Subject: Fibre cassette for our one-unit patch panels

Hello,

We fit out data halls and need a plug-in fibre cassette: two 12-fibre MPO trunks go in at the rear, and 24 LC ports face the aisle for patch cords. We expect to take 4,000 a year.

Three cassettes sit side by side in a 19-inch panel of one unit. Each bay has an opening 106 mm wide and 30 mm high, and leaves 131 mm of width for the front. On each side is a plain 6.4 mm hole, at mid-height and 118 mm apart. The panel is 1.5 mm thick over its finish. With the ports capped, nothing may reach more than 150 mm behind the panel's front face. Please keep the cassette under 450 g.

The ports follow IEC 61754-20 (LC) and IEC 61754-7 (MPO). Our trunks have unpinned plugs. The fibre is OM5, and our cabling rules allow no bend under 30 mm radius. Loss must stay under 1.0 dB on every path. Fibres run one to one, with the odd number on the left of each duplex port.

A technician must be able to change a cassette from the aisle, without tools and without touching its neighbours, and see whether it is locked. People do trip over cords: 35 N on any duplex patch cord, or 45 N on a trunk, must neither free the cassette nor damage it. Ports should last 500 matings, at -10 to 60 °C. Every port has to arrive protected from dust.

The maker is a sheet-metal shop with a small moulding room. Its metalwork must run on standard punch and brake tools, and it can't mould anything over about 100 mm across. One person does the final assembly at a bench.

Regards,
Head of Cabling

# The design

**What has to fit, and what pulls on it**

The bay fixes the outside: 106 x 30 mm for the body, 131 mm for the front, and holes 118 mm apart. The loads are 35 N forwards on a duplex cord, 45 N backwards on a trunk, and the cassette's own weight hanging behind the panel. The program's load cases, 40 and 50 N, are a little higher. Fibre at 30 mm radius is the hardest thing to fit inside.

**1. Two rows of ports, in six blocks of four**

One row of 24 ports at the LC pitch of 6.25 mm needs 150 mm, and the bay gives 131. So there are two rows of twelve. Each row has three quad adapters at 35 mm pitch, with flanges 34.7 mm long, which leaves room for a latch at each end. Both rows have their latches toward the lid, so that all ports read the same way up, with the odd fibre on the left.

**2. Unbroken fibre instead of splices**

Splicing pigtails to a tail would add a third joint to each path and 24 splices to each cassette. I run the fibres unbroken from the MPO ferrule to the LC ferrules. A 2 mm bundle divides in a small fan-out into twelve 0.9 mm tubes, the legs.

**3. Each bundle crosses to the far wall**

I lay every turn at 31 mm or more, which keeps 30 mm where the fibres also climb. A half turn is then 62 mm across.

- The MPO plugs sit 8.2 mm either side of the middle and end 28 mm inside the rear face.
- To the near wall, a bundle has only 38 mm sideways. It must swing out so far that its crest lies 108 mm from the rear, among the LC plugs, which begin at 89 mm.
- To the far wall it has 54 mm, and the crest lies at 89 mm, between the two rows of plugs.

The legs return behind one central drum of 30 mm radius. Two drums side by side would need 120 mm, more than the bay's opening. Plugs, swing and crest add up to a housing 112 mm deep to the back of the faceplate.

**4. A folded steel housing, 1.2 mm thick**

A moulded housing exceeds the moulding room's 100 mm. Folded DC01 steel needs no special tools, and one blank gives the top, rear wall, side walls, lid flanges and faceplate.

- Body and lid have about 34,000 mm² of sheet: x 1.2 mm x 7.85 g/cm³ = 0.32 kg. The rest adds 0.07 kg. In 1.5 mm sheet the total would be 0.47 kg, over the limit.
- In 1.0 mm sheet the stress in the faceplate's webs would rise by 1.2² = 1.44.
- An M2 thread gets three pitches in 1.2 mm. A duplex cord pulled at 35 N puts 35 x 21.7 / 30.7 = 25 N on the nearer adapter screw.

The faceplate's weak place is between the outer window and the bend relief beside the ear. Round corners on both leave 2.1 mm of steel there. A toe on each side wall ends 0.2 mm behind the ear's root, 0.06 mm once coated, and props it under load.

**5. Adapters that carry the pull without their welds**

Each adapter is two equal halves, welded back to back, so one mould serves both ends. The flanges lie outside the steel with the screw heads on the outer half. Cord pull therefore goes from catch to flange to screw, and not through the weld. The halves are glass-filled PBT.

In the MPO port two arms, each 2.6 x 0.8 mm, hold the plug: 45 N / 4.2 mm² = 11 MPa in direct tension. The catches pull 0.7 mm off the arms' middle, so bending adds 22.5 x 0.7 / 0.28 = 56 MPa, against a strength of about 130. Bought zirconia sleeves align the LC ferrules, for accuracy over 500 matings.

**6. A push-pin latch in each ear**

Thumbscrews would need nuts behind plain holes. A nylon grommet instead passes the 6.4 mm hole with its four legs shut (6.2 mm). Pushing an acetal plunger 3 mm spreads them behind the panel, and a knob that stands out shows an open latch.

The overhang pulls on the pair with 3.8 N x 50 mm / 14 mm = 14 N. The worst cord is next to one latch but 7 mm off its height, so the ear also levers on its far edge. That latch then takes up to 35 x 100 / 118 x (1 + 7 / 14) + 7 = 51 N. Behind the panel the flanks of the grommet's legs take this pull, and it wedges them inward. Flanks 1 mm long, at 19° to the pull, would let go at an estimated 50 N. These rise the same 0.35 mm in 0.5 mm, at 35°. With 11° for friction they hold 50 x tan 46° / tan 30° = 90 N. That is still an estimate, and at 60 °C nylon keeps about half its stiffness, which leaves some 45 N, under the 51. Flanks 0.35 mm long, at 45°, would hold 128 N cold and 64 N hot; they aren't in the model yet, and have to be tested. The flanks begin at the panel's back, which costs up to 0.1 mm of play at the ear. Once the knob is pulled, the legs shut and slide out.

**Making, at 4,000 a year**

- Body: turret punched, tapped, folded six times at one bend radius, then powder coated with the threads masked.
- Lid: punched with coined countersinks, then powder coated.
- Adapter halves: injection moulded, then joined by ultrasonic shear welds on pegs. The LC half's gate must be trimmed flush, as the next adapter is 0.3 mm away.
- Dust plugs (LDPE), dust caps (TPE), grommets (PA6) and plungers (acetal): injection moulded.
- Fan-out shrouds and spool: moulded in ABS and fixed with adhesive tape.
- Bought: sleeves, M2 screws, heat-seal polyethylene bags of 200 x 250 mm, and harnesses of fibre, LC plugs and pinned MPO plugs, with our shrouds fitted.

**Assembly**

1. Shut four sleeves between each pair of LC halves and weld. Weld the MPO halves.
2. Snap the grommets into the ears and press in the plungers.
3. Tape the spool under the top. Screw on the six LC adapters.
4. Take the terminated harnesses. Tape each shroud to its far wall, and lay the legs round the drum while the MPO windows are still empty.
5. Click in the LC plugs of the row away from the lid.
6. Screw on the MPO adapters. These shut the legs in, since only about 0.6 mm stays open between adapter and drum.
7. Click in the MPO plugs and press the bundles into their posts. Click in the remaining LC plugs.
8. Screw on the lid, measure loss and fibre order, cap every port and seal the cassette in its bag.

**Check against the brief**

- Bay: met. The body is 101 x 28.5 mm and the front 130 mm, before 0.07 mm of coating a face.
- Depth behind the panel's face: met, 132 mm with caps.
- Mass: met, 0.39 kg.
- Bend radius: met as drawn, 30 mm or more, climbs included. Nothing guides the curves just before the LC plugs, so the harness drawing must set length tolerances that keep 30 mm there.
- Port standards and fibre order: order is met by layout, and measured on every cassette. The standards aren't shown: the LC port's draft alone runs from 4.65 to 4.75 mm, the whole range allowed. It must be halved to leave room for moulding tolerance, and the ports gauged.
- Loss under 1.0 dB: to be tested; I expect 0.9 dB at most.
- Change from the aisle without tools: met only if the trunks have slack to come forward with the cassette; otherwise they are unplugged behind the panel first. Then both knobs are pulled, gripped from above and below as a neighbour's is 131 - 118 - 8.4 = 4.6 mm away, and the cassette is drawn out; after long locking that is to be tested.
- Lock visible: met. A knob that stands out shows an open latch.
- 35 N on a cord: to be tested at all ports. I estimate that about 40 N on a middle adapter brings the outer window's corner to yield. At the outer ports the nearer latch takes up to 51 N against an estimated 90, but only 45 at 60 °C: missed there until the flanks are blunter.
- 45 N on a trunk: to be tested. It presses the ears onto the panel.
- 500 matings, -10 to 60 °C: to be tested. The fibres float in the shroud, so the tubes' expansion does not load the glass.
- Dust: met on arrival, as each capped cassette travels in a heat-sealed bag. Out of the bag it is met at the LC sleeves, where the plugs seal, and missed at the MPO ports. There a cap plate 12.2 mm long would leave 0.65 mm open at each end of the mouth; at 14.5 mm it leaves a notch of 3 x 0.3 mm. The slits in the MPO adapters' sides and the housing's seams are open too.
- Maker's limits: met for the mouldings; the largest, the spool, is 87 mm long. The row of windows away from the lid begins 1.8 mm from the faceplate's bend, so a trial fold must show that they keep their shape.
- Volume: met only if others terminate the harnesses. At 26 plugs a cassette that is 104,000 a year, too many for one person, so the harnesses must be bought in with plugs and shrouds fitted. That leaves one person about 25 minutes a cassette (1,700 hours / 4,000), which a timed trial must confirm.

Two trade-offs remain. In the row away from the lid, the cord levers lie between the rows and want a fingernail or a pull tab when both rows are full. And a harness can't be replaced without taking off both MPO adapters, so the cassette is not opened in the field.

Open points:

- Latch legs: no release until they pass the pull, also at 60 °C, and still slide out after long locking at that heat, as nylon held spread takes a set.
- Harness supply: to be settled before release, as the loss test needs the bought harnesses.
- For the buyer: will each trunk have the slack to bring its port, 124 mm behind the panel's face, out to the aisle?

design.py (build123d, millimetres) builds the pieces and their assembly, and ends with product, the parts list, where each made piece names the folder of its shop programs. Its other words: bodies: what moves as one, the first standing still; joins: how the copies of a body hold; joints: a tree, each at 0 in the pose drawn; holds_by: the pair that keeps a setting, or hand, or load; flexible: thin and springy; stops: copies that meet at the end of a range; followers: pushed along until they touch; cables: drawn only; order: each copy with the way it comes from, and how far; show: about six seconds of the product at work; stands: false if it is held, hung or bolted down; mounted: what a wall, door or bench holds; part_of: the larger machine; limbs: a latch, tab or flap that bends as part of its piece; yearly: how many are made in a year; spec: the ratings, loads, sizes and flows of such a product; tools: tool points with their payload.

FILE: design.py
"""MPO to LC fibre cassette, 24 fibres. It lies on its lid, with the MPO ports toward -y."""
from math import acos, atan, ceil, cos, pi, radians, sin, tan

from build123d import *


# Housing
SHEET, BEND_R = 1.2, 0.6
BEND_OUT = BEND_R + SHEET
WIDTH, DEPTH, HEIGHT = 101, 112, 28.5  # DEPTH ends at the back of the faceplate
FRONT = DEPTH + SHEET
PLATE_W, EAR_TOP, CORNER_R, EDGE_R = 130, 28.3, 1.5, 0.5
NOTCH_IN, NOTCH_OUT, NOTCH_Z = 49.6, 51.4, 25.5  # round-ended bend relief beside each ear
REAR_FOOT, REAR_SHOULDER = 1.5, 25
SIDE_FOOT, SIDE_END = 1.5, DEPTH - 1.8
TOE_TOP, TOE_END = 6.5, DEPTH - 0.2  # a toe of each side wall clears the ear as it is folded, and props the ear's root under load
FLANGE_FROM, FLANGE_TO, RELIEF = 17.7, 98, 1.2
FLANGE_W = 12
LID_L = DEPTH - 0.5
LID_SCREWS = [(x, y) for x in (-43, 43) for y in (26, 86)]
LID_THREAD, LID_HOLE, LID_SINK, COLLAR_H = 2, 2.7, 4.4, 0.8
SCREW_D, SCREW_HEAD = 2, 4
DRAFT = 0.5  # on the mouldings

# LC quad adapter: ports to IEC 61754-20, duplex SC footprint. z runs out from the optical plane
LC_W, LC_H, LC_L, LC_FLANGE_W, LC_FLANGE_T = 25.7, 9.3, 14.5, 34.7, 1.5
LC_SCREWS, LC_CUTOUT = 30.7, (26.2, 9.7)  # the outer adapters are screwed on across their windows, and stiffen the ears
LC_MID = 1.25  # from the ferrules to the middle of the body, on the latch side
LC_PORT, LC_PITCH, LC_PAIRS, LC_CATCH, LC_FLOOR = 4.69, 6.25, 12.7, 9.9, 1
LC_GUIDE_L, LC_KEY_W, LC_RAIL_Y, LC_ROOF_Y, LC_LEVER_W = 7, 3.45, 3.45, 4.7, 2.7
BOSS_D, BOSS_L, SLEEVE_D, FERRULE_D = 2.95, 4.1, 1.62, 1.249
SLEEVE_L = 5.6
LIP_D, SEAT_D, SEAT_L, SEAT_LEAD = 1.4, 1.75, SLEEVE_L / 2 + 0.05, 0.3  # the sleeve floats in a moulded seat with a lead-in
SOCKET_D, PEG_L, PEG_Y, WELD = 1.2, 1.2, 3.2, 0.2  # shear weld: the pegs are moulded WELD a side over their sockets, and this melts
LC_COLUMNS, LC_ROWS, LC_ROW_PITCH = (-35, 0, 35), (1, -1), 11.7
LC_PLUG_L = 26
PORT_X = [(pair * LC_PAIRS + side * LC_PITCH) / 2 for pair in (-1, 1) for side in (-1, 1)]
LC_CENTRES = [(x, HEIGHT / 2 + row * LC_ROW_PITCH / 2) for row in LC_ROWS for x in LC_COLUMNS]
LC_Y = FRONT + LC_FLANGE_T
FRONT_SCREWS = [(x + side * LC_SCREWS / 2, z) for x, z in LC_CENTRES for side in (-1, 1)]
DUST_KNOB_D, DUST_OUT = 5, 5.2
DUST_DEPTH, DUST_TUBE, DUST_BORE, DUST_SHANK, DUST_FLANGE = 12, 4.55, 2.92, 4, (5.7, 7.8)

# MPO adapter: ports to IEC 61754-7, key up to key down. z runs out from the optical plane
MPO_W, MPO_H, MPO_L, MPO_FLANGE_W, MPO_FLANGE_T = 14.7, 9.7, 10, 24.5, 2
MPO_SCREWS, MPO_SLOT, MPO_CUTOUT = 20, 3, (10.1, 15.1)
MPO_GUIDE, MPO_KEY, MPO_MOUTH, MPO_GUIDE_L, MPO_CATCH = (9.8, 5.1), (2.6, 0.9), (12.6, 7.8), 5, 8.3
ARM_W, ARM_T, ARM_ROOT, HOOK_GAP, ARM_ROOM = 2.6, 0.8, 0.8, 8.7, (12.7, 4.2)
FUNNEL, HOOK_FLANK = 1, 0.5  # the catches slope at 45 degrees: the plug's sleeve locks them, and frees them when it is pulled
SLIT_W, SLIT_END = 0.4, 7.3
MPO_PEGS = [(x, 3.5) for x in (-6, 6)]
MPO_X, MPO_Y, MPO_Z = 8.2, -MPO_FLANGE_T, 13.7
REAR_SCREWS = [(x, MPO_Z + side * MPO_SCREWS / 2) for x in (-MPO_X, MPO_X) for side in (-1, 1)]
MPO_PLUG_L = 30
CAP_PLATE, CAP_KNOB, CAP_OUT = (14.5, 8.2, 1.6), (6, 4.2, 1.3), 8.3  # the plate covers the arms' room too
CAP_DEPTH, CAP_HOLLOW = 3.8, (5.6, 5.2)

# Push-pin latch, for 6.4 mm holes 118 apart in a panel 1.5 thick over its finish. z runs out from the front of the ear
LATCHES, EAR_HOLE, STROKE = [(x, HEIGHT / 2) for x in (-59, 59)], 5.6, 3
PANEL_BACK = -SHEET - 1.5
STEM_D, LUG_D, LUG_L, DETENT = 3.5, 2, 0.6, 0.15
NECK_D, BORE_D, BARB_D, BARB_Z = EAR_HOLE - 0.4, STEM_D + 0.2, EAR_HOLE + 0.3, -SHEET - 0.2  # latched, the barbs stay clear of the panel
WAIST_D, FLANK_L = 5.5, 0.5  # the flank begins at the panel's back, and is blunt so that a pull wedges the legs inward less
GROMMET_D, GROMMET_TOP, LEG_ROOT, FEET_GAP = 8.4, 4.2, 3, 6.6
LEG_D, LEG_TIP, LEG_SLIT, LEG_NOSE = 6.2, -6.3, 1.3, 1.6
KNOB_D, KNOB_TOP = 8.4, 11

# Fibre loop, OM5: every turn is laid at BEND or more, which keeps 30 where the fibres also climb
BEND = 31
SPOOL_R, SPOOL_Y, SPOOL_H, SPOOL_WALL, SPOOL_BASE = 30, 37, 16, 1.2, 8
FINGERS, FINGER_W, FINGER_R, FINGER_LIP = (-15, -50, -130, -165), 5, 38, 5
SHROUD, SOCKET_L = (20, 5.4, 6.4), 4
SHROUD_X = WIDTH / 2 - SHEET - SHROUD[2] / 2
SWING = acos((MPO_X + SHROUD_X) / (2 * BEND))  # a bundle swings out by this angle to gain room for its half turn
LOOP_X, LOOP_Y = SHROUD_X - BEND, MPO_Y + MPO_PLUG_L + 2 * BEND * sin(SWING)
POST_Y = LOOP_Y + BEND - SPOOL_Y
LEVELS, CLIMB = {1: 18.5, -1: 15.8}, 7.3  # each harness's shroud, and from there up over the MPO plugs
TUBE_D, BUNDLE_D = 0.9, 2
COLOURS = ["blue", "orange", "green", "brown", "grey", "white", "red", "black", "yellow", "#8040c0", "#f0a0c0", "#40d0d0"]


def block(x, y, z, mode=Mode.ADD):
    """A box between two values on each axis."""
    with Locations((sum(x) / 2, sum(y) / 2, sum(z) / 2)):
        Box(abs(x[1] - x[0]), abs(y[1] - y[0]), abs(z[1] - z[0]), mode=mode)


def slab(width, height, z, y=0, mode=Mode.ADD):
    """A box about the z axis, between two values of z."""
    block((-width / 2, width / 2), (y - height / 2, y + height / 2), z, mode)


def drafted(width, height, z, y=0, draft=DRAFT, mode=Mode.ADD):
    """A slab that narrows upward from z[0], or widens if the draft is negative."""
    with BuildSketch() as section:
        Rectangle(width, height)
    add(extrude(Pos(0, y, z[0]) * section.sketch, z[1] - z[0], taper=draft, mode=Mode.PRIVATE), mode=mode)


def rod(d, z, mode=Mode.ADD):
    with Locations((0, 0, sum(z) / 2)):
        Cylinder(d / 2, abs(z[1] - z[0]), mode=mode)


def turned(profile, mode=Mode.ADD):
    """A profile of (radius, z), revolved about z."""
    with BuildSketch(Plane.XZ) as section:
        Polygon(*profile, align=None)
    revolve(section.sketch, Axis.Z, mode=mode)


def folded(width, foot, top):
    """Section of a sheet that is folded all round a rectangle."""
    with BuildSketch() as section:
        with Locations((0, (foot + top) / 2)):
            RectangleRounded(width, top - foot, BEND_OUT)
            RectangleRounded(width - 2 * SHEET, top - foot - 2 * SHEET, BEND_R, mode=Mode.SUBTRACT)
    return section.sketch


def make_body():
    half, flat, fold, cut = WIDTH / 2, WIDTH / 2 - BEND_OUT, HEIGHT - BEND_OUT, Mode.SUBTRACT
    with BuildPart() as body:
        # Right half: top, with the rear wall and the faceplate folded down
        extrude(Plane.YZ * Pos(FRONT / 2, 0) * folded(FRONT, 0, HEIGHT), NOTCH_IN)
        block((0, half), (0, FRONT), (0, NOTCH_Z), cut)
        block((flat, half), (0, FRONT - BEND_OUT), (0, HEIGHT), cut)
        with BuildSketch(Plane.XZ):
            with Locations((0, (REAR_FOOT + REAR_SHOULDER) / 2)):
                RectangleRounded(WIDTH, REAR_SHOULDER - REAR_FOOT, EDGE_R)
            with Locations((0, REAR_SHOULDER)):
                Rectangle(2 * flat, 2 * (fold - REAR_SHOULDER))
        extrude(amount=-SHEET)
        with BuildSketch(Plane.XZ.offset(-DEPTH)) as plate:
            Polygon((0, 0), (PLATE_W / 2, 0), (PLATE_W / 2, EAR_TOP), (NOTCH_OUT, EAR_TOP), (NOTCH_OUT, NOTCH_Z),
                    (NOTCH_IN, NOTCH_Z), (NOTCH_IN, fold), (0, fold), align=None)
            fillet(plate.vertices().group_by(Axis.Y)[1], (NOTCH_OUT - NOTCH_IN) / 2 - 0.01)
            fillet(plate.vertices().group_by(Axis.X)[-1], CORNER_R)
            fillet(plate.vertices().group_by(Axis.Y)[-1].sort_by(Axis.X)[0], EDGE_R)
        extrude(amount=-SHEET)
        # Side wall, with the lid flange folded in between two reliefs
        with BuildPart():
            extrude(Plane.XZ.offset(-BEND_OUT) * folded(WIDTH, SHEET, HEIGHT), BEND_OUT - SIDE_END)
            block((-half, half - FLANGE_W), (0, DEPTH), (0, fold), cut)
            for end in ((BEND_OUT, FLANGE_FROM), (FLANGE_TO, SIDE_END)):
                block((0, half), end, (0, SHEET + BEND_OUT), cut)
            for end in ((BEND_OUT, FLANGE_FROM - RELIEF), (FLANGE_TO + RELIEF, SIDE_END)):
                block((half - SHEET, half), end, (SIDE_FOOT, fold))
            block((half - SHEET, half), (SIDE_END, TOE_END), (SIDE_FOOT, TOE_TOP))
        split(bisect_by=Plane.YZ)
        mirror(about=Plane.YZ)
        with Locations(*LID_SCREWS):
            rod(LID_THREAD + SHEET, (2 * SHEET, 2 * SHEET + COLLAR_H))
            rod(LID_THREAD, (SHEET, 2 * SHEET + COLLAR_H), cut)
        with Locations(*[(x, y, SHEET) for x, y in LID_SCREWS]):  # the collar's drawn-in mouth
            Cone(LID_THREAD / 2 + 0.2, LID_THREAD / 2, 0.2, align=(Align.CENTER, Align.CENTER, Align.MIN), mode=cut)
        with BuildSketch(Plane.XZ):
            with Locations((-MPO_X, MPO_Z), (MPO_X, MPO_Z)):
                Rectangle(*MPO_CUTOUT)
            with Locations(*REAR_SCREWS):
                Circle(SCREW_D / 2)
        extrude(amount=-SHEET, mode=cut)
        with BuildSketch(Plane.XZ.offset(-DEPTH)):
            with Locations(*LC_CENTRES):
                RectangleRounded(*LC_CUTOUT, EDGE_R)
            with Locations(*FRONT_SCREWS):
                Circle(SCREW_D / 2)
            with Locations(*LATCHES):
                Circle(EAR_HOLE / 2)
        extrude(amount=-SHEET, mode=cut)
    return body.part


def make_lid():
    with BuildPart() as lid:
        with BuildSketch():
            RectangleRounded(WIDTH, LID_L, CORNER_R, align=(Align.CENTER, Align.MIN))
        extrude(amount=SHEET)
        with Locations(*[Pos(x, y) * Rot(180, 0, 0) for x, y in LID_SCREWS]):
            CounterSinkHole(LID_HOLE / 2, LID_SINK / 2, counter_sink_angle=90)
    return lid.part


def peg():
    """A pilot that locates two adapter halves, and a step that shear-welds them"""
    pilot, step = SOCKET_D / 2 - 0.02, SOCKET_D / 2 + WELD
    with BuildPart() as pin:
        turned([(0, 0), (step, 0), (step, -PEG_L / 2), (pilot, -PEG_L / 2 - WELD), (pilot, -PEG_L), (0, -PEG_L)])
    return pin.part


def port_width(z):
    """The LC port with its draft: within the standard's 4.65 to 4.75 where it guides the plug"""
    return LC_PORT + 2 * (z - LC_GUIDE_L / 2) * tan(radians(DRAFT))


def lc_port():
    """The plug's square, its key slot, two catch rails with a lead-in, and the lever's slot between them."""
    wide = port_width(LC_GUIDE_L)
    with BuildPart() as port:
        drafted(port_width(LC_FLOOR), port_width(LC_FLOOR), (LC_FLOOR, LC_L), draft=-DRAFT)
        drafted(LC_KEY_W, LC_RAIL_Y, (LC_FLOOR, LC_GUIDE_L), LC_RAIL_Y / 2, -DRAFT)
        drafted(wide, LC_RAIL_Y, (LC_GUIDE_L, LC_L), LC_RAIL_Y / 2, -DRAFT)
        drafted(LC_LEVER_W, LC_ROOF_Y, (LC_CATCH, LC_L), LC_ROOF_Y / 2, -DRAFT)
        with BuildSketch(Plane.YZ):
            Polygon((LC_RAIL_Y, LC_L - 2.5), (LC_ROOF_Y - 0.2, LC_L), (LC_RAIL_Y, LC_L), align=None)
        extrude(amount=wide / 2, both=True)
        rod(BOSS_D, (LC_FLOOR, BOSS_L), Mode.SUBTRACT)
        turned([(0, 0), (LIP_D / 2, 0), (LIP_D / 2, BOSS_L - 0.2), (LIP_D / 2 + 0.15, BOSS_L), (0, BOSS_L)])
    return port.part


def sleeve_seat():
    seat = SEAT_D / 2
    with BuildPart() as pin:
        turned([(0, 0), (seat + SEAT_LEAD, 0), (seat, 2 * SEAT_LEAD), (seat, SEAT_L), (0, SEAT_L)])
    return pin.part


def lc_bores():
    """What is cored from the weld face: sleeve seats, rooms behind the catches, two grooves, holes for the pegs."""
    with BuildPart() as bores:
        with Locations(*[(x, 0) for x in PORT_X]):
            add(sleeve_seat())
            drafted(LC_PORT + 0.1, LC_ROOF_Y - LC_RAIL_Y + 0.2, (0, LC_CATCH), (LC_RAIL_Y + LC_ROOF_Y) / 2)
        with GridLocations(LC_PAIRS, 0, 2, 1):
            drafted(1, 1, (0, 6), LC_MID - LC_H / 2)
        with Locations((-LC_SCREWS / 2, LC_MID - PEG_Y), (-LC_SCREWS / 2, LC_MID + PEG_Y)):
            rod(SOCKET_D, (0, LC_FLANGE_T))
    return bores.part


def make_lc_half():
    cut = Mode.SUBTRACT
    with BuildPart() as half:
        slab(LC_FLANGE_W, LC_H, (0, LC_FLANGE_T), LC_MID)
        drafted(LC_W, LC_H, (LC_FLANGE_T, LC_L), LC_MID)
        with Locations(*[(x, 0) for x in PORT_X]):
            add(lc_port(), mode=cut)
        with GridLocations(LC_PAIRS, 0, 2, 1):  # room for a duplex plug's clip
            block((-1, 1), (-LC_PORT / 2, LC_ROOF_Y - 0.2), (LC_L - 1.5, LC_L), cut)
        add(lc_bores(), mode=cut)
        with Locations((-LC_SCREWS / 2, LC_MID), (LC_SCREWS / 2, LC_MID)):
            rod(SCREW_D + 0.3, (0, LC_FLANGE_T), cut)
        with Locations((LC_SCREWS / 2, LC_MID - PEG_Y), (LC_SCREWS / 2, LC_MID + PEG_Y)):
            add(peg())
    return half.part


def mpo_bores():
    """What is cored from the weld face: the plug's guide up to the catches, the keyway, holes for the pegs"""
    flank = MPO_CATCH - HOOK_FLANK / 2
    with BuildPart() as bores:
        drafted(*MPO_GUIDE, (0, flank))
        extrude(bores.faces().sort_by(Axis.Z)[-1], HOOK_FLANK, taper=45)
        drafted(MPO_KEY[0], 2 * MPO_KEY[1], (0, MPO_GUIDE_L + FUNNEL), MPO_GUIDE[1] / 2)
        with Locations(*[(x, -y) for x, y in MPO_PEGS]):
            rod(SOCKET_D, (0, PEG_L + 2 * WELD))
    return bores.part


def mpo_port():
    """Room for the plug's sleeve, a funnel into the guide, and room for the two arms to spread."""
    with BuildPart() as port:
        with BuildSketch(Plane.XY.offset(MPO_GUIDE_L + FUNNEL)):
            RectangleRounded(*MPO_MOUTH, 0.8)
        extrude(amount=MPO_L - MPO_GUIDE_L - FUNNEL, taper=-DRAFT)
        drafted(MPO_GUIDE[0] - 0.1, MPO_GUIDE[1] - 0.1, (MPO_GUIDE_L, MPO_GUIDE_L + FUNNEL), draft=-45)
        drafted(*ARM_ROOM, (ARM_ROOT, MPO_L), draft=-DRAFT)
    return port.part


def make_mpo_half():
    cut, inner, tip = Mode.SUBTRACT, MPO_GUIDE[0] / 2, MPO_L - 0.3
    with BuildPart() as half:
        with BuildSketch() as flange:
            Rectangle(MPO_FLANGE_W, MPO_H)
            chamfer(flange.vertices(), 2)
            with GridLocations(MPO_FLANGE_W + MPO_SCREWS + MPO_SLOT, 0, 2, 1):
                Rectangle(MPO_FLANGE_W, MPO_SLOT, mode=cut)
            with GridLocations(MPO_FLANGE_W + MPO_SCREWS, 0, 2, 1):  # each screw's head bears on the full thickness round its slot
                SlotCenterToCenter(MPO_FLANGE_W, SCREW_D + 0.2, mode=cut)
        extrude(amount=MPO_FLANGE_T)
        drafted(MPO_W, MPO_H, (MPO_FLANGE_T, MPO_L))
        add(mpo_port(), mode=cut)
        slab(MPO_W, MPO_SLOT, (tip, MPO_L), mode=cut)
        slab(MPO_W - 1.2, ARM_ROOM[1], (tip - 0.3, MPO_L), mode=cut)
        with BuildPart():  # two arms with lead-ins; the bore leaves their sloping catches
            with BuildSketch(Plane.XZ):
                Polygon((HOOK_GAP / 2, 0), (inner + ARM_T, 0), (inner + ARM_T, tip), (inner + 0.2, tip), (HOOK_GAP / 2, MPO_CATCH + HOOK_FLANK), align=None)
                mirror(about=Plane.YZ)
            extrude(amount=ARM_W, both=True)
            drafted(2 * (inner + ARM_T), ARM_W, (0, tip), mode=Mode.INTERSECT)
        add(mpo_bores(), mode=cut)
        with GridLocations(MPO_W, MPO_SLOT - SLIT_W, 2, 2):
            slab(MPO_W - ARM_ROOM[0], SLIT_W, (MPO_FLANGE_T, SLIT_END), mode=cut)
        with Locations(*MPO_PEGS):
            add(peg())
    return half.part


def make_dust_plug():
    """z = 0 at the mouth of the LC port. The flange covers the mouth, the tube seals on the sleeve's boss; it and two ribs hold by friction."""
    mouth, bore = port_width(LC_L), DUST_BORE / 2
    with BuildPart() as plug:
        with BuildSketch():
            with Locations((0, 0.05 - mouth / 2)):
                RectangleRounded(mouth - 0.1, mouth / 2 + LC_RAIL_Y - 0.1, 0.6, align=(Align.CENTER, Align.MIN))
        extrude(amount=-DUST_SHANK, taper=DRAFT)
        with BuildSketch(Plane.XZ):
            Polygon((0, 0), (mouth / 2 + 0.04, 0), (mouth / 2 + 0.02, 1 - DUST_SHANK), (DUST_TUBE / 2, -DUST_SHANK), (0, -DUST_SHANK), align=None)
            mirror(about=Plane.YZ)
        extrude(amount=0.3, both=True)
        rod(DUST_TUBE, (-DUST_DEPTH, 0))
        slab(*DUST_FLANGE, (0, 0.8), LC_MID)
        rod(2.6, (0, DUST_OUT))
        rod(DUST_KNOB_D, (DUST_OUT - 1.6, DUST_OUT))
        fillet(plug.edges().group_by(Axis.Z)[-1], 1)
        turned([(0, -DUST_DEPTH), (bore + 0.1, -DUST_DEPTH), (bore, 0.2 - DUST_DEPTH), (bore - 0.1, -0.5), (0, -0.5)], Mode.SUBTRACT)
    return plug.part


def make_dust_cap():
    """z = 0 at the mouth of the MPO port. The tongue is squeezed in the mouth, and two pips click in behind the hooks."""
    with BuildPart() as cap:
        with BuildSketch():
            RectangleRounded(*CAP_PLATE[:2], 0.6)
        extrude(amount=CAP_PLATE[2])
        rod(2.8, (0, CAP_OUT))
        fillet(cap.edges().filter_by(GeomType.CIRCLE).filter_by(lambda e: e.is_closed).sort_by(Axis.Z)[0], 2.4)
        with BuildSketch(Plane.XY.offset(CAP_OUT)):
            SlotOverall(*CAP_KNOB[:2])
        extrude(amount=-CAP_KNOB[2])
        with BuildSketch():
            RectangleRounded(HOOK_GAP - 0.2, MPO_MOUTH[1] + 0.16, 0.6)
        extrude(amount=-CAP_DEPTH)
        chamfer(cap.edges().group_by(Axis.Z)[0], 0.4)
        with BuildSketch(Plane.XZ):
            Polygon((HOOK_GAP / 2 - 0.2, MPO_CATCH - MPO_L + 0.2), (HOOK_GAP / 2 + 0.35, MPO_CATCH - MPO_L - 0.5), (HOOK_GAP / 2 - 0.2, 0.4 - CAP_DEPTH), align=None)
            mirror(about=Plane.YZ)
        extrude(amount=ARM_W / 2, both=True)
        with BuildSketch(Plane.XY.offset(-CAP_DEPTH)):
            RectangleRounded(*CAP_HOLLOW, 0.5)
        extrude(amount=CAP_DEPTH, taper=1, mode=Mode.SUBTRACT)
    return cap.part


def make_grommet():
    """A head on two feet, and four legs: barbs snap behind the ear, lugs ride on the plunger, flanks hold behind the panel."""
    bore, lug, neck, barb, waist, leg = (d / 2 for d in (BORE_D, LUG_D, NECK_D, BARB_D, WAIST_D, LEG_D))
    with BuildPart() as grommet:
        rod(GROMMET_D, (0, GROMMET_TOP))
        slab(GROMMET_D, FEET_GAP, (0, LEG_ROOT), mode=Mode.SUBTRACT)
        turned([(0, LEG_ROOT), (neck, LEG_ROOT), (neck, BARB_Z + 0.15), (neck + 0.15, BARB_Z), (barb, BARB_Z), (barb, BARB_Z - 0.2),
                (waist, PANEL_BACK + FLANK_L), (waist, PANEL_BACK), (leg, PANEL_BACK - FLANK_L), (leg, LEG_TIP + LEG_NOSE), (leg - 0.9, LEG_TIP), (0, LEG_TIP)])
        turned([(0, LEG_TIP), (lug, LEG_TIP), (lug, LEG_TIP + LUG_L), (bore - 0.09, LEG_TIP + LUG_L + 1.2), (bore, GROMMET_TOP), (0, GROMMET_TOP)], Mode.SUBTRACT)
        with PolarLocations(0, 2, angular_range=180):
            drafted(LEG_SLIT, FEET_GAP - 0.1, (LEG_TIP, LEG_ROOT), mode=Mode.SUBTRACT)
    return grommet.part

def knob_hollow():
    """Keeps the knob's wall even"""
    with BuildPart() as hollow:
        turned([(0, KNOB_TOP), (2.5, KNOB_TOP), (1, KNOB_TOP - 2.7), (0, KNOB_TOP - 2.7)])
    return hollow.part

def make_plunger():
    """Pulled out. From the tip: bead (the outer stop), neck, cone, crest, detent groove, stem, shoulder, flared knob."""
    stem, neck, shoulder = STEM_D / 2, LUG_D / 2 - 0.02, GROMMET_TOP + STROKE
    bead, groove, rim = LEG_TIP - 0.03, LEG_TIP + STROKE, KNOB_TOP - 0.8
    with BuildPart() as plunger:
        with BuildSketch(Plane.XZ):
            with BuildLine():
                Polyline((KNOB_D / 2, rim), (KNOB_D / 2, KNOB_TOP), (0, KNOB_TOP), (0, bead - 1.1), (neck, bead - 1.1),
                         (stem, bead - 0.4), (stem, bead), (neck, bead), (neck, LEG_TIP + LUG_L), (stem, groove - 0.7),
                         (stem, groove - 0.4), (stem - DETENT, groove - 0.1), (stem - DETENT, groove + LUG_L + 0.1), (stem, groove + LUG_L + 0.7),
                         (stem, shoulder), (stem + 0.7, shoulder))
                RadiusArc((stem + 0.7, shoulder), (KNOB_D / 2, rim), 9)
            make_face()
        revolve(axis=Axis.Z)
        add(knob_hollow(), mode=Mode.SUBTRACT)
    return plunger.part


def shroud_bores():
    """From -x the socket for the sleeved bundle; from +x the pocket for twelve tubes."""
    with BuildPart() as bores:
        with BuildSketch(Plane.YZ.offset(-SHROUD[0] / 2)):
            with Locations((0, SHROUD[2] / 2)):
                Circle(BUNDLE_D / 2 + 0.15)
        extrude(amount=SOCKET_L, taper=1)
        with BuildSketch(Plane.YZ.offset(SHROUD[0] / 2)):
            with Locations((0, SHROUD[2] / 2)):
                Rectangle(3 * TUBE_D + 0.4, 4 * TUBE_D + 0.4)
        extrude(amount=SOCKET_L - SHROUD[0], taper=DRAFT)
    return bores.part


def make_shroud():
    """The fan-out, taped to the side wall by its face z = 0"""
    with BuildPart() as shroud:
        with BuildSketch():
            RectangleRounded(*SHROUD[:2], 0.8)
        extrude(amount=SHROUD[2], taper=1)
        add(shroud_bores(), mode=Mode.SUBTRACT)
        with Locations((SHROUD[0] / 2 - 3, 0)):  # window for the adhesive
            rod(2.4, (SHROUD[2] / 2, SHROUD[2]), Mode.SUBTRACT)
    return shroud.part


def drum(mode=Mode.ADD):
    """The outside of the spool's wall"""
    Cone(SPOOL_R, SPOOL_R + SPOOL_H * tan(radians(2 * DRAFT)), SPOOL_H, align=(Align.CENTER, Align.CENTER, Align.MIN), mode=mode)


def make_spool():
    """Taped to the top by its face z = 0. The drum limits the legs' bend, fingers keep them off the lid, two posts hold the bundles"""
    cut, top, inner = Mode.SUBTRACT, HEIGHT - SHEET, SPOOL_R - SPOOL_WALL
    under, lip, clear, span = SPOOL_H - SPOOL_WALL, FINGER_R - SPOOL_WALL, top - MPO_Z - MPO_W / 2 - 0.5, MPO_X + MPO_H / 2 + 1
    with BuildPart() as spool:
        drum()
        turned([(0, 0), (inner, 0), (inner + 0.4, SPOOL_H), (0, SPOOL_H)], cut)
        with BuildSketch(Plane.YZ):  # open toward the LC plugs
            Polygon((SPOOL_R - 8, 0), (FINGER_R, 0), (FINGER_R, SPOOL_H), (SPOOL_R - 9, SPOOL_H), align=None)
        extrude(amount=FINGER_R, both=True, mode=cut)
        with BuildSketch(Plane.XZ):  # low over the MPO plugs
            Polygon((-span, clear), (span, clear), (span + 1, SPOOL_H), (-span - 1, SPOOL_H), align=None)
        extrude(amount=FINGER_R, mode=cut)
        with BuildSketch(Plane.XZ) as finger:
            Polygon((SPOOL_R - 0.5, under), (lip, under), (lip + 0.1, SPOOL_H - FINGER_LIP), (FINGER_R - 0.1, SPOOL_H - FINGER_LIP),
                    (FINGER_R, SPOOL_H), (SPOOL_R - 0.5, SPOOL_H), align=None)
        hook = extrude(amount=FINGER_W / 2, both=True, mode=Mode.PRIVATE)
        with Locations(*[Rot(0, 0, angle) for angle in FINGERS]):
            add(hook)
        with BuildSketch():
            Circle(inner + 0.5)
            with Locations((-LOOP_X, 0), (LOOP_X, 0)):
                RectangleRounded(SPOOL_BASE, POST_Y + SPOOL_BASE / 2, 2, align=(Align.CENTER, Align.MIN))
            Circle(SPOOL_R - SPOOL_BASE, mode=cut)
        extrude(amount=SPOOL_WALL)
        for side, level in LEVELS.items():  # each bundle is pressed into a keyhole
            with Locations((side * LOOP_X, POST_Y)):
                drafted(2, 5, (SPOOL_WALL, top - level + 1.5))
            with BuildSketch(Plane.YZ.offset(side * LOOP_X)):
                with Locations((POST_Y, top - level)):
                    Circle(BUNDLE_D / 2 + 0.05)
                    Rectangle(BUNDLE_D - 0.3, BUNDLE_D, align=(Align.CENTER, Align.MIN))
            extrude(amount=2, both=True, mode=cut)
    return spool.part


def make_sleeve():
    """Springs open a few microns to grip and centre two LC ferrules"""
    with BuildPart() as sleeve:
        Cylinder(SLEEVE_D / 2, SLEEVE_L)
        Cylinder(FERRULE_D / 2 - 0.002, SLEEVE_L, mode=Mode.SUBTRACT)
        block((-0.1, 0.1), (0, SLEEVE_D), (-SLEEVE_L, SLEEVE_L), Mode.SUBTRACT)
    return sleeve.part


def make_lc_plug():
    """IEC 61754-20 behind-the-wall plug, latched and unmated"""
    frame, nose = 4.47, LC_CATCH - 8.6
    with BuildPart() as plug:
        with BuildSketch(Plane.XY.offset(nose)):
            RectangleRounded(frame, frame, 0.4)
        extrude(amount=14)
        rod(3.1, (nose, 4.4), Mode.SUBTRACT)
        rod(FERRULE_D, (LC_CATCH - 10.4, LC_CATCH))
        with BuildSketch(Plane.YZ):
            Polygon((2, 2.5), (3.2, 2.5), (3.2, 6), (4.6, 12), (4.6, LC_L + 0.5), (5.4, LC_L + 1.5), (5.4, LC_L + 2.3),
                    (3.8, LC_L + 1), (3.8, 12), (2.5, 6), (2, 6), align=None)
        extrude(amount=1.15, both=True)
        with BuildSketch(Plane.YZ):
            Polygon((3, 8), (4.1, LC_CATCH - 0.4), (4.1, LC_CATCH), (3.3, LC_CATCH), align=None)
        extrude(amount=4.3 / 2, both=True)
        turned([(0, nose + 14), (1.8, nose + 14), (1.8, 21), (0.8, LC_PLUG_L), (0, LC_PLUG_L)])
    return plug.part


def make_mpo_plug():
    """IEC 61754-7 pinned plug, latched and unmated"""
    nose, face = MPO_CATCH - 8, MPO_CATCH - 9
    with BuildPart() as plug:
        with BuildSketch(Plane.XY.offset(MPO_CATCH - 1.3)):
            RectangleRounded(12.4, 7.7, 2)
        sleeve = extrude(amount=12)
        slab(MPO_GUIDE[0] + 2 * ARM_T + 0.1, 4.9, (0, MPO_L), mode=Mode.SUBTRACT)
        with BuildSketch(Plane.XZ):  # ridge, sloping shoulder, neck
            Polygon((0, nose), (9.54 / 2, nose), (9.54 / 2, MPO_CATCH - 0.2), (8.44 / 2, MPO_CATCH + 0.35), (8.44 / 2, MPO_L), (0, MPO_L), align=None)
            mirror(about=Plane.YZ)
        extrude(amount=4.9 / 2, both=True)
        slab(2.4, 1.6, (nose, MPO_L), 4.9 / 2)
        slab(6.4, 2.5, (face, nose))
        with GridLocations(4.6, 0, 2, 1):
            rod(0.7, (face - 2, face))
        with BuildSketch(sleeve.faces().sort_by(Axis.Z)[-1]):
            RectangleRounded(9, 6, 2)
        with BuildSketch(Plane.XY.offset(MPO_PLUG_L)):
            RectangleRounded(3.4, 3.2, 1.5)
        loft()
    return plug.part


def make_screw(length):
    with BuildPart() as screw:
        turned([(0, -length), (0.75, -length), (SCREW_D / 2, 0.25 - length), (SCREW_D / 2, 0), (SCREW_HEAD / 2, 0), (SCREW_HEAD / 2, 1.6), (0, 1.6)])
        fillet(screw.edges().group_by(Axis.Z)[-1], 0.9)
        with PolarLocations(0, 2, angular_range=180):
            slab(2.1, 0.5, (0.6, 1.6), mode=Mode.SUBTRACT)
    return screw.part


def make_lid_screw():
    """ISO 7046 M2 x 4: a head 3.8 across and 1.2 high, on a cone of 4.4"""
    with BuildPart() as screw:
        turned([(0, -4), (0.75, -4), (LID_THREAD / 2, -3.75), (LID_THREAD / 2, -1.2), (1.9, -0.3), (1.9, 0), (0, 0)])
        with PolarLocations(0, 2, angular_range=180):
            slab(1.9, 0.5, (-0.7, 0), mode=Mode.SUBTRACT)
    return screw.part


def to_front(x, y, z):
    """A place whose z points out of the faceplate and whose y points to the lid."""
    return Pos(x, y, z) * Rot(-90, 0, 0)


def to_rear(x, y, z):
    """A place whose z points out of the rear wall and whose x points up."""
    return Pos(x, y, z) * Rot(90, 0, 90)


def to_latch(n):
    x, z = LATCHES[n - 1]
    return to_front(x, FRONT, z) * Rot(0, 0, 45)


def lay(x, y, z, heading, stages):
    """Points and directions along arcs (length, turn to the left); each stage eases to its own height"""
    points = [((x, y, z), (cos(heading), sin(heading), 0))]
    for arcs, level in stages:
        steps = [(length / n, turn / n) for length, turn in arcs for n in [ceil(length / 6)] for _ in range(n)]
        whole, phase, rise = sum(length for length, _ in arcs), 0, (level - z) / 2
        for length, turn in steps:
            chord = length * sin(turn / 2) / (turn / 2) if turn else length
            x, y = x + chord * cos(heading + turn / 2), y + chord * sin(heading + turn / 2)
            heading, phase = heading + turn, phase + pi * length / whole
            points.append(((x, y, z + rise * (1 - cos(phase))), (cos(heading), sin(heading), rise * pi / whole * sin(phase))))
        z = level
    return points


def harness(side):
    """One whole turn of slack: a sleeved bundle from an MPO plug round its post to the shroud on the far wall,
    and twelve legs from there behind the spool to the twelve LC plugs on the plug's own side"""
    level, fork, mouth, run = LEVELS[side], LOOP_Y - SOCKET_L, LOOP_Y - SHROUD[0], LC_Y - LC_PLUG_L - SPOOL_Y

    def arc(radius, turn):
        return radius * abs(turn), turn

    runs = [(BUNDLE_D, "#a0d020", lay(MPO_X, MPO_Y + MPO_PLUG_L, MPO_Z, pi / 2, [
        ([arc(BEND, -SWING), arc(BEND, SWING + pi / 2)], level), ([arc(BEND, pi / 2), (SOCKET_L, 0)], level)]))]
    across = sorted(x + dx for x in LC_COLUMNS for dx in PORT_X if x + dx > 0)
    ports = [(x, HEIGHT / 2 + row * LC_ROW_PITCH / 2 + LC_MID) for n in (0, 2, 4) for row in LC_ROWS for x in across[n:n + 2]]
    # Type A on both sides: seen from the front with the latches up, the fibres count from left to right, the odd one first in each duplex port
    colours = [colour for n in (0, 4, 8)[::side] for odd in (n, n + 2) for colour in COLOURS[odd:odd + 2][::side]]
    for k, ((x, z), colour) in enumerate(zip(ports, colours)):
        out, up, lane = (k // 3 - 1.5) * TUBE_D, (1 - k % 3) * TUBE_D, BEND + k // 3 * TUBE_D
        corner, wrap = mouth - SPOOL_Y + lane, 2 * atan((lane - x) / run)
        leg = lay(-SHROUD_X - out, mouth, level + up, -pi / 2, [
            ([arc(corner, pi / 2), (SHROUD_X + out - corner, 0)], level + up + CLIMB),
            ([arc(lane, pi / 2 + wrap), (wrap * (run / sin(wrap) - lane), -wrap)], z)])
        runs.append((TUBE_D, colour, [((-SHROUD_X - out / 3, fork, level + up / 3), (0, -1, 0)), *leg]))
    return [{"d": d, "finish": colour + " plastic", "through": [["case", *([side * x, y, z] for x, y, z in point)] for point in points]}
            for d, colour, points in runs]


if __name__ == "__main__":
    lc_half, mpo_half, sleeve, lc_plug, mpo_plug = make_lc_half(), make_mpo_half(), make_sleeve(), make_lc_plug(), make_mpo_plug()
    dust_plug, dust_cap, grommet, plunger = make_dust_plug(), make_dust_cap(), make_grommet(), make_plunger()
    shroud, screw, mpo_screw, lid_screw = make_shroud(), make_screw(5), make_screw(6), make_lid_screw()
    quads = [to_front(x, LC_Y, z + LC_MID) for x, z in LC_CENTRES]  # both rows with their latches toward the lid
    ports = [quad * Pos(x, 0) for quad in quads for x in PORT_X]
    mpos = [to_rear(x, MPO_Y, MPO_Z) for x in (-MPO_X, MPO_X)]
    assembly = Compound(children=[
        Location() * make_body(),  # Body-1
        Location() * make_lid(),  # Lid-1
        *[Pos(x, y) * Rot(180, 0, 0) * lid_screw for x, y in LID_SCREWS],  # Lid screw
        *[quad * Rot(0, turn, 0) * lc_half for quad in quads for turn in (0, 180)],  # LC adapter half
        *[port * sleeve for port in ports],  # Split sleeve
        *[port * Rot(0, 180, 0) * lc_plug for port in ports],  # LC plug
        *[port * Pos(0, 0, LC_L) * dust_plug for port in ports],  # LC dust plug
        *[mpo * Rot(turn, 0, 0) * mpo_half for mpo in mpos for turn in (0, 180)],  # MPO adapter half
        *[mpo * Rot(180, 0, 0) * mpo_plug for mpo in mpos],  # MPO plug
        *[mpo * Pos(0, 0, MPO_L) * dust_cap for mpo in mpos],  # MPO dust cap
        *[to_front(x, LC_Y + LC_FLANGE_T, z) * screw for x, z in FRONT_SCREWS],  # Adapter screw
        *[to_rear(x, MPO_Y - MPO_FLANGE_T, z) * mpo_screw for x, z in REAR_SCREWS],  # MPO screw
        *[to_latch(n) * grommet for n in (1, 2)],  # Latch grommet
        *[to_latch(n) * plunger for n in (1, 2)],  # Latch plunger
        *[Plane((-side * (WIDTH / 2 - SHEET), LOOP_Y - SHROUD[0] / 2, z), (0, -1, 0), (side, 0, 0)).location * shroud for side, z in LEVELS.items()],  # Fan-out shroud
        Pos(0, SPOOL_Y, HEIGHT - SHEET) * Rot(0, 180, 0) * make_spool(),  # Fibre spool-1
    ])


def copies(name, first, last):
    return [f"{name}-{n}" for n in range(first, last + 1)]


def welded(group, half, n, way, between=()):
    """Steps that build adapter n of two halves."""
    steps = [[f"{half}-{2 * n}"], *between, [f"{half}-{2 * n - 1}"]]
    return {"group": f"{group} {n}", "steps": [{"put": steps[0]}] + [{"put": put, "from": way, "travel": 10} for put in steps[1:]]}


def capped(name, n, at, way, half):
    """A cap that is pushed into its port, and pulls out."""
    return {"name": f"{name} {n}", "type": "slide", "on": "case", "moves": f"{name} {n}", "at": at, "axis": way,
            "range": [0, 15], "loose": True, "holds_by": [f"{name}-{n}", half]}


OUT, BACK, DOWN = [0, 1, 0], [0, -1, 0], [0, 0, -1]
QUADS, PORTS, PAIR = range(1, len(LC_CENTRES) + 1), range(1, len(LC_CENTRES) * len(PORT_X) + 1), (1, 2)
MOUTHS = [[x + dx, LC_Y + LC_L, z + LC_MID] for x, z in LC_CENTRES for dx in PORT_X]
REACH = (LEG_D + FEET_GAP) / 4  # a leg ends short of the grommet's feet
LEGS = [(n, f"leg {n}.{k}", sx, sy) for n in PAIR for k, (sx, sy) in enumerate([(1, 1), (-1, 1), (-1, -1), (1, -1)], 1)]
LC_PLUG_STEPS = [{"put": copies("LC plug", 4 * n - 3, 4 * n), "path": [[0, -16, 0], [0, 0, 8 - z], [-x / 3 or 1, 0, 0], [0, 0, -30]]} for n, (x, z) in enumerate(LC_CENTRES, 1)]

product = {
    "name": "MPO to LC fibre cassette, 24 fibres",
    "yearly": 4000,
    "part_of": "19-inch fibre patch panel",
    "stands": False, "mounted": ["Body-1"],  # only the ears lie on the panel, and the two latches hold them there
    "pieces": {
        "Body": {"folder": "body", "material": "steel DC01", "finish": "#3a3a3e paint"},
        "Lid": {"folder": "lid", "material": "steel DC01", "finish": "#3a3a3e paint"},
        "LC adapter half": {"folder": "lc_half", "material": "PBT-GF30 V0", "finish": "#c0e040 plastic"},
        "MPO adapter half": {"folder": "mpo_half", "material": "PBT-GF30 V0", "finish": "black plastic"},
        "LC dust plug": {"folder": "dust_plug", "material": "LDPE", "finish": "#ececf0 plastic"},  # translucent
        "MPO dust cap": {"folder": "dust_cap", "material": "TPE", "finish": "black plastic"},
        "Latch grommet": {"folder": "grommet", "material": "PA6", "finish": "black plastic", "flexible": True},
        "Latch plunger": {"folder": "plunger", "material": "acetal (POM)", "finish": "black plastic"},
        "Fan-out shroud": {"folder": "shroud", "material": "ABS", "finish": "black plastic"},
        "Fibre spool": {"folder": "spool", "material": "ABS", "finish": "white plastic"},
        "Split sleeve": {"bought": "LC split alignment sleeve 1.25 x 5.6", "material": "zirconia ceramic", "finish": "white plastic", "grams": 0.03},
        "LC plug": {"bought": "LC behind-the-wall plug, multimode, sprung ferrule 5.5 N", "material": "PC", "finish": "#d8d0b8 plastic", "grams": 0.7},
        "MPO plug": {"bought": "MPO-12 plug, pinned, multimode, sprung ferrule 10 N", "material": "PC", "finish": "#c0e040 plastic", "grams": 2.5},
        "Adapter screw": {"bought": "ISO7045 M2x5", "finish": "nickel"},
        "MPO screw": {"bought": "ISO7045 M2x6", "finish": "nickel"},
        "Lid screw": {"bought": "countersunk cross-head screw ISO 7046 M2 x 4", "material": "steel", "finish": "blackened steel", "grams": 0.12,
                      "threads": [{"male": True, "d": LID_THREAD, "pitch": 0.4, "from": [0, 0, -1.2], "to": [0, 0, -4]}]},
    },
    "bodies": {"case": ["Body-1"], **{f"plunger {n}": [f"Latch plunger-{n}"] for n in PAIR},
               **{f"MPO dust cap {n}": [f"MPO dust cap-{n}"] for n in PAIR}, **{f"LC dust plug {n}": [f"LC dust plug-{n}"] for n in PORTS}},
    "joins": [*[[f"LC adapter half-{2 * n - 1}", f"LC adapter half-{2 * n}", "weld"] for n in QUADS],
              *[[f"LC plug-{n}", f"LC adapter half-{(n + 3) // 4 * 2}", "snap"] for n in PORTS],
              *[join for n in PAIR for join in ([f"MPO adapter half-{2 * n - 1}", f"MPO adapter half-{2 * n}", "weld"],
                                                [f"MPO plug-{n}", f"MPO adapter half-{2 * n}", "snap"], [f"Latch grommet-{n}", "Body-1", "snap"],
                                                [f"Fan-out shroud-{n}", "Body-1", "glue"])],
              ["Fibre spool-1", "Body-1", "glue"]],  # glue: adhesive tape
    "joints": [*[{"name": f"latch {n}", "type": "slide", "on": "case", "moves": f"plunger {n}", "at": [x, FRONT, z], "axis": BACK,
                  "range": [0, STROKE], "holds_by": [f"Latch grommet-{n}", f"Latch plunger-{n}"]} for n, (x, z) in enumerate(LATCHES, 1)],
               *[capped("MPO dust cap", n, [x, MPO_Y - MPO_L, MPO_Z], BACK, f"MPO adapter half-{2 * n - 1}") for n, x in enumerate((-MPO_X, MPO_X), 1)],
               *[capped("LC dust plug", n, at, OUT, f"LC adapter half-{(n + 3) // 4 * 2 - 1}") for n, at in enumerate(MOUTHS, 1)]],
    "limbs": [{"name": name, "of": f"Latch grommet-{n}", "box": [[min(0, REACH * sx), min(0, REACH * sy), LEG_TIP - 1], [max(0, REACH * sx), max(0, REACH * sy), LEG_ROOT]],
               "at": (to_latch(n) * Pos(1.5 * sx, 1.5 * sy, LEG_ROOT)).position,
               "axis": Axis((0, 0, 0), (sy, -sx, 0)).located(to_latch(n)).direction, "range": [0, 7]} for n, name, sx, sy in LEGS],
    "followers": [{"joint": name, "between": [name, f"Latch plunger-{n}"], "toward": -1} for n, name, _, _ in LEGS],
    "stops": [{"joint": f"latch {n}", "at": STROKE, "between": [f"Latch plunger-{n}", f"Latch grommet-{n}"]} for n in PAIR],
    "cables": harness(1) + harness(-1),  # the fibres run unbroken from bundle to legs
    "order": [
        *[welded("quad", "LC adapter half", n, OUT, [copies("Split sleeve", 4 * n - 3, 4 * n)]) for n in QUADS],
        *[welded("mpo", "MPO adapter half", n, BACK) for n in PAIR],
        {"put": ["Body-1"]},
        {"put": copies("Latch grommet", 1, 2), "from": OUT, "travel": 10},
        {"put": copies("Latch plunger", 1, 2), "from": OUT, "travel": 12},
        {"put": ["Fibre spool-1"], "from": DOWN, "travel": 30},
        *[{"put": [f"@quad {n}"], "from": OUT, "travel": 20} for n in QUADS],
        {"put": copies("Adapter screw", 1, 12), "from": OUT, "travel": 20},
        # The legs are laid behind the drum as each shroud goes in; the MPO adapters then shut them in. The bundles lie between the rows of LC plugs
        *[{"put": [f"Fan-out shroud-{n}"], "path": [[0, SHROUD[0], 0], [side * FLANGE_W, 0, 0], [0, 0, -30]]} for n, side in zip(PAIR, LEVELS)],
        *LC_PLUG_STEPS[:len(LC_COLUMNS)],
        *[{"put": [f"@mpo {n}"], "from": BACK, "travel": 15} for n in PAIR],
        {"put": copies("MPO screw", 1, 4), "from": BACK, "travel": 15},
        {"put": copies("MPO plug", 1, 2), "path": [[0, 15, 0], [0, 0, -30]]},
        *LC_PLUG_STEPS[len(LC_COLUMNS):],
        {"put": ["Lid-1"], "from": DOWN, "travel": 10},
        {"put": copies("Lid screw", 1, 4), "from": DOWN, "travel": 10},
        {"put": copies("LC dust plug", 1, 24), "from": OUT, "travel": 15},
        {"put": copies("MPO dust cap", 1, 2), "from": BACK, "travel": 10},
    ],
    "show": [{"move": {f"latch {n}": STROKE for n in PAIR}, "seconds": 1.2},
             {"move": {f"MPO dust cap {n}": 15 for n in PAIR}, "seconds": 1},
             {"move": {f"LC dust plug {n}": 15 for n in PORTS}, "seconds": 1.2},
             {"move": {**{f"MPO dust cap {n}": 0 for n in PAIR}, **{f"LC dust plug {n}": 0 for n in PORTS}}, "seconds": 1.4},
             {"move": {f"latch {n}": 0 for n in PAIR}, "seconds": 1.2}],
    "spec": {"size": [PLATE_W, None, HEIGHT], "grams": 390,
             "mates": [["LC adapter half-1", "LC adapter"], ["MPO adapter half-1", "MPO adapter"]],
             "loads": [{"on": "LC adapter half-9", "newtons": 40, "way": OUT}, {"on": "MPO adapter half-1", "newtons": 50, "way": BACK}],
             "swap": {"pull": OUT, "grip": "Latch plunger-2", "release": "latch 2", "tools": False}},  # both knobs are pulled
}
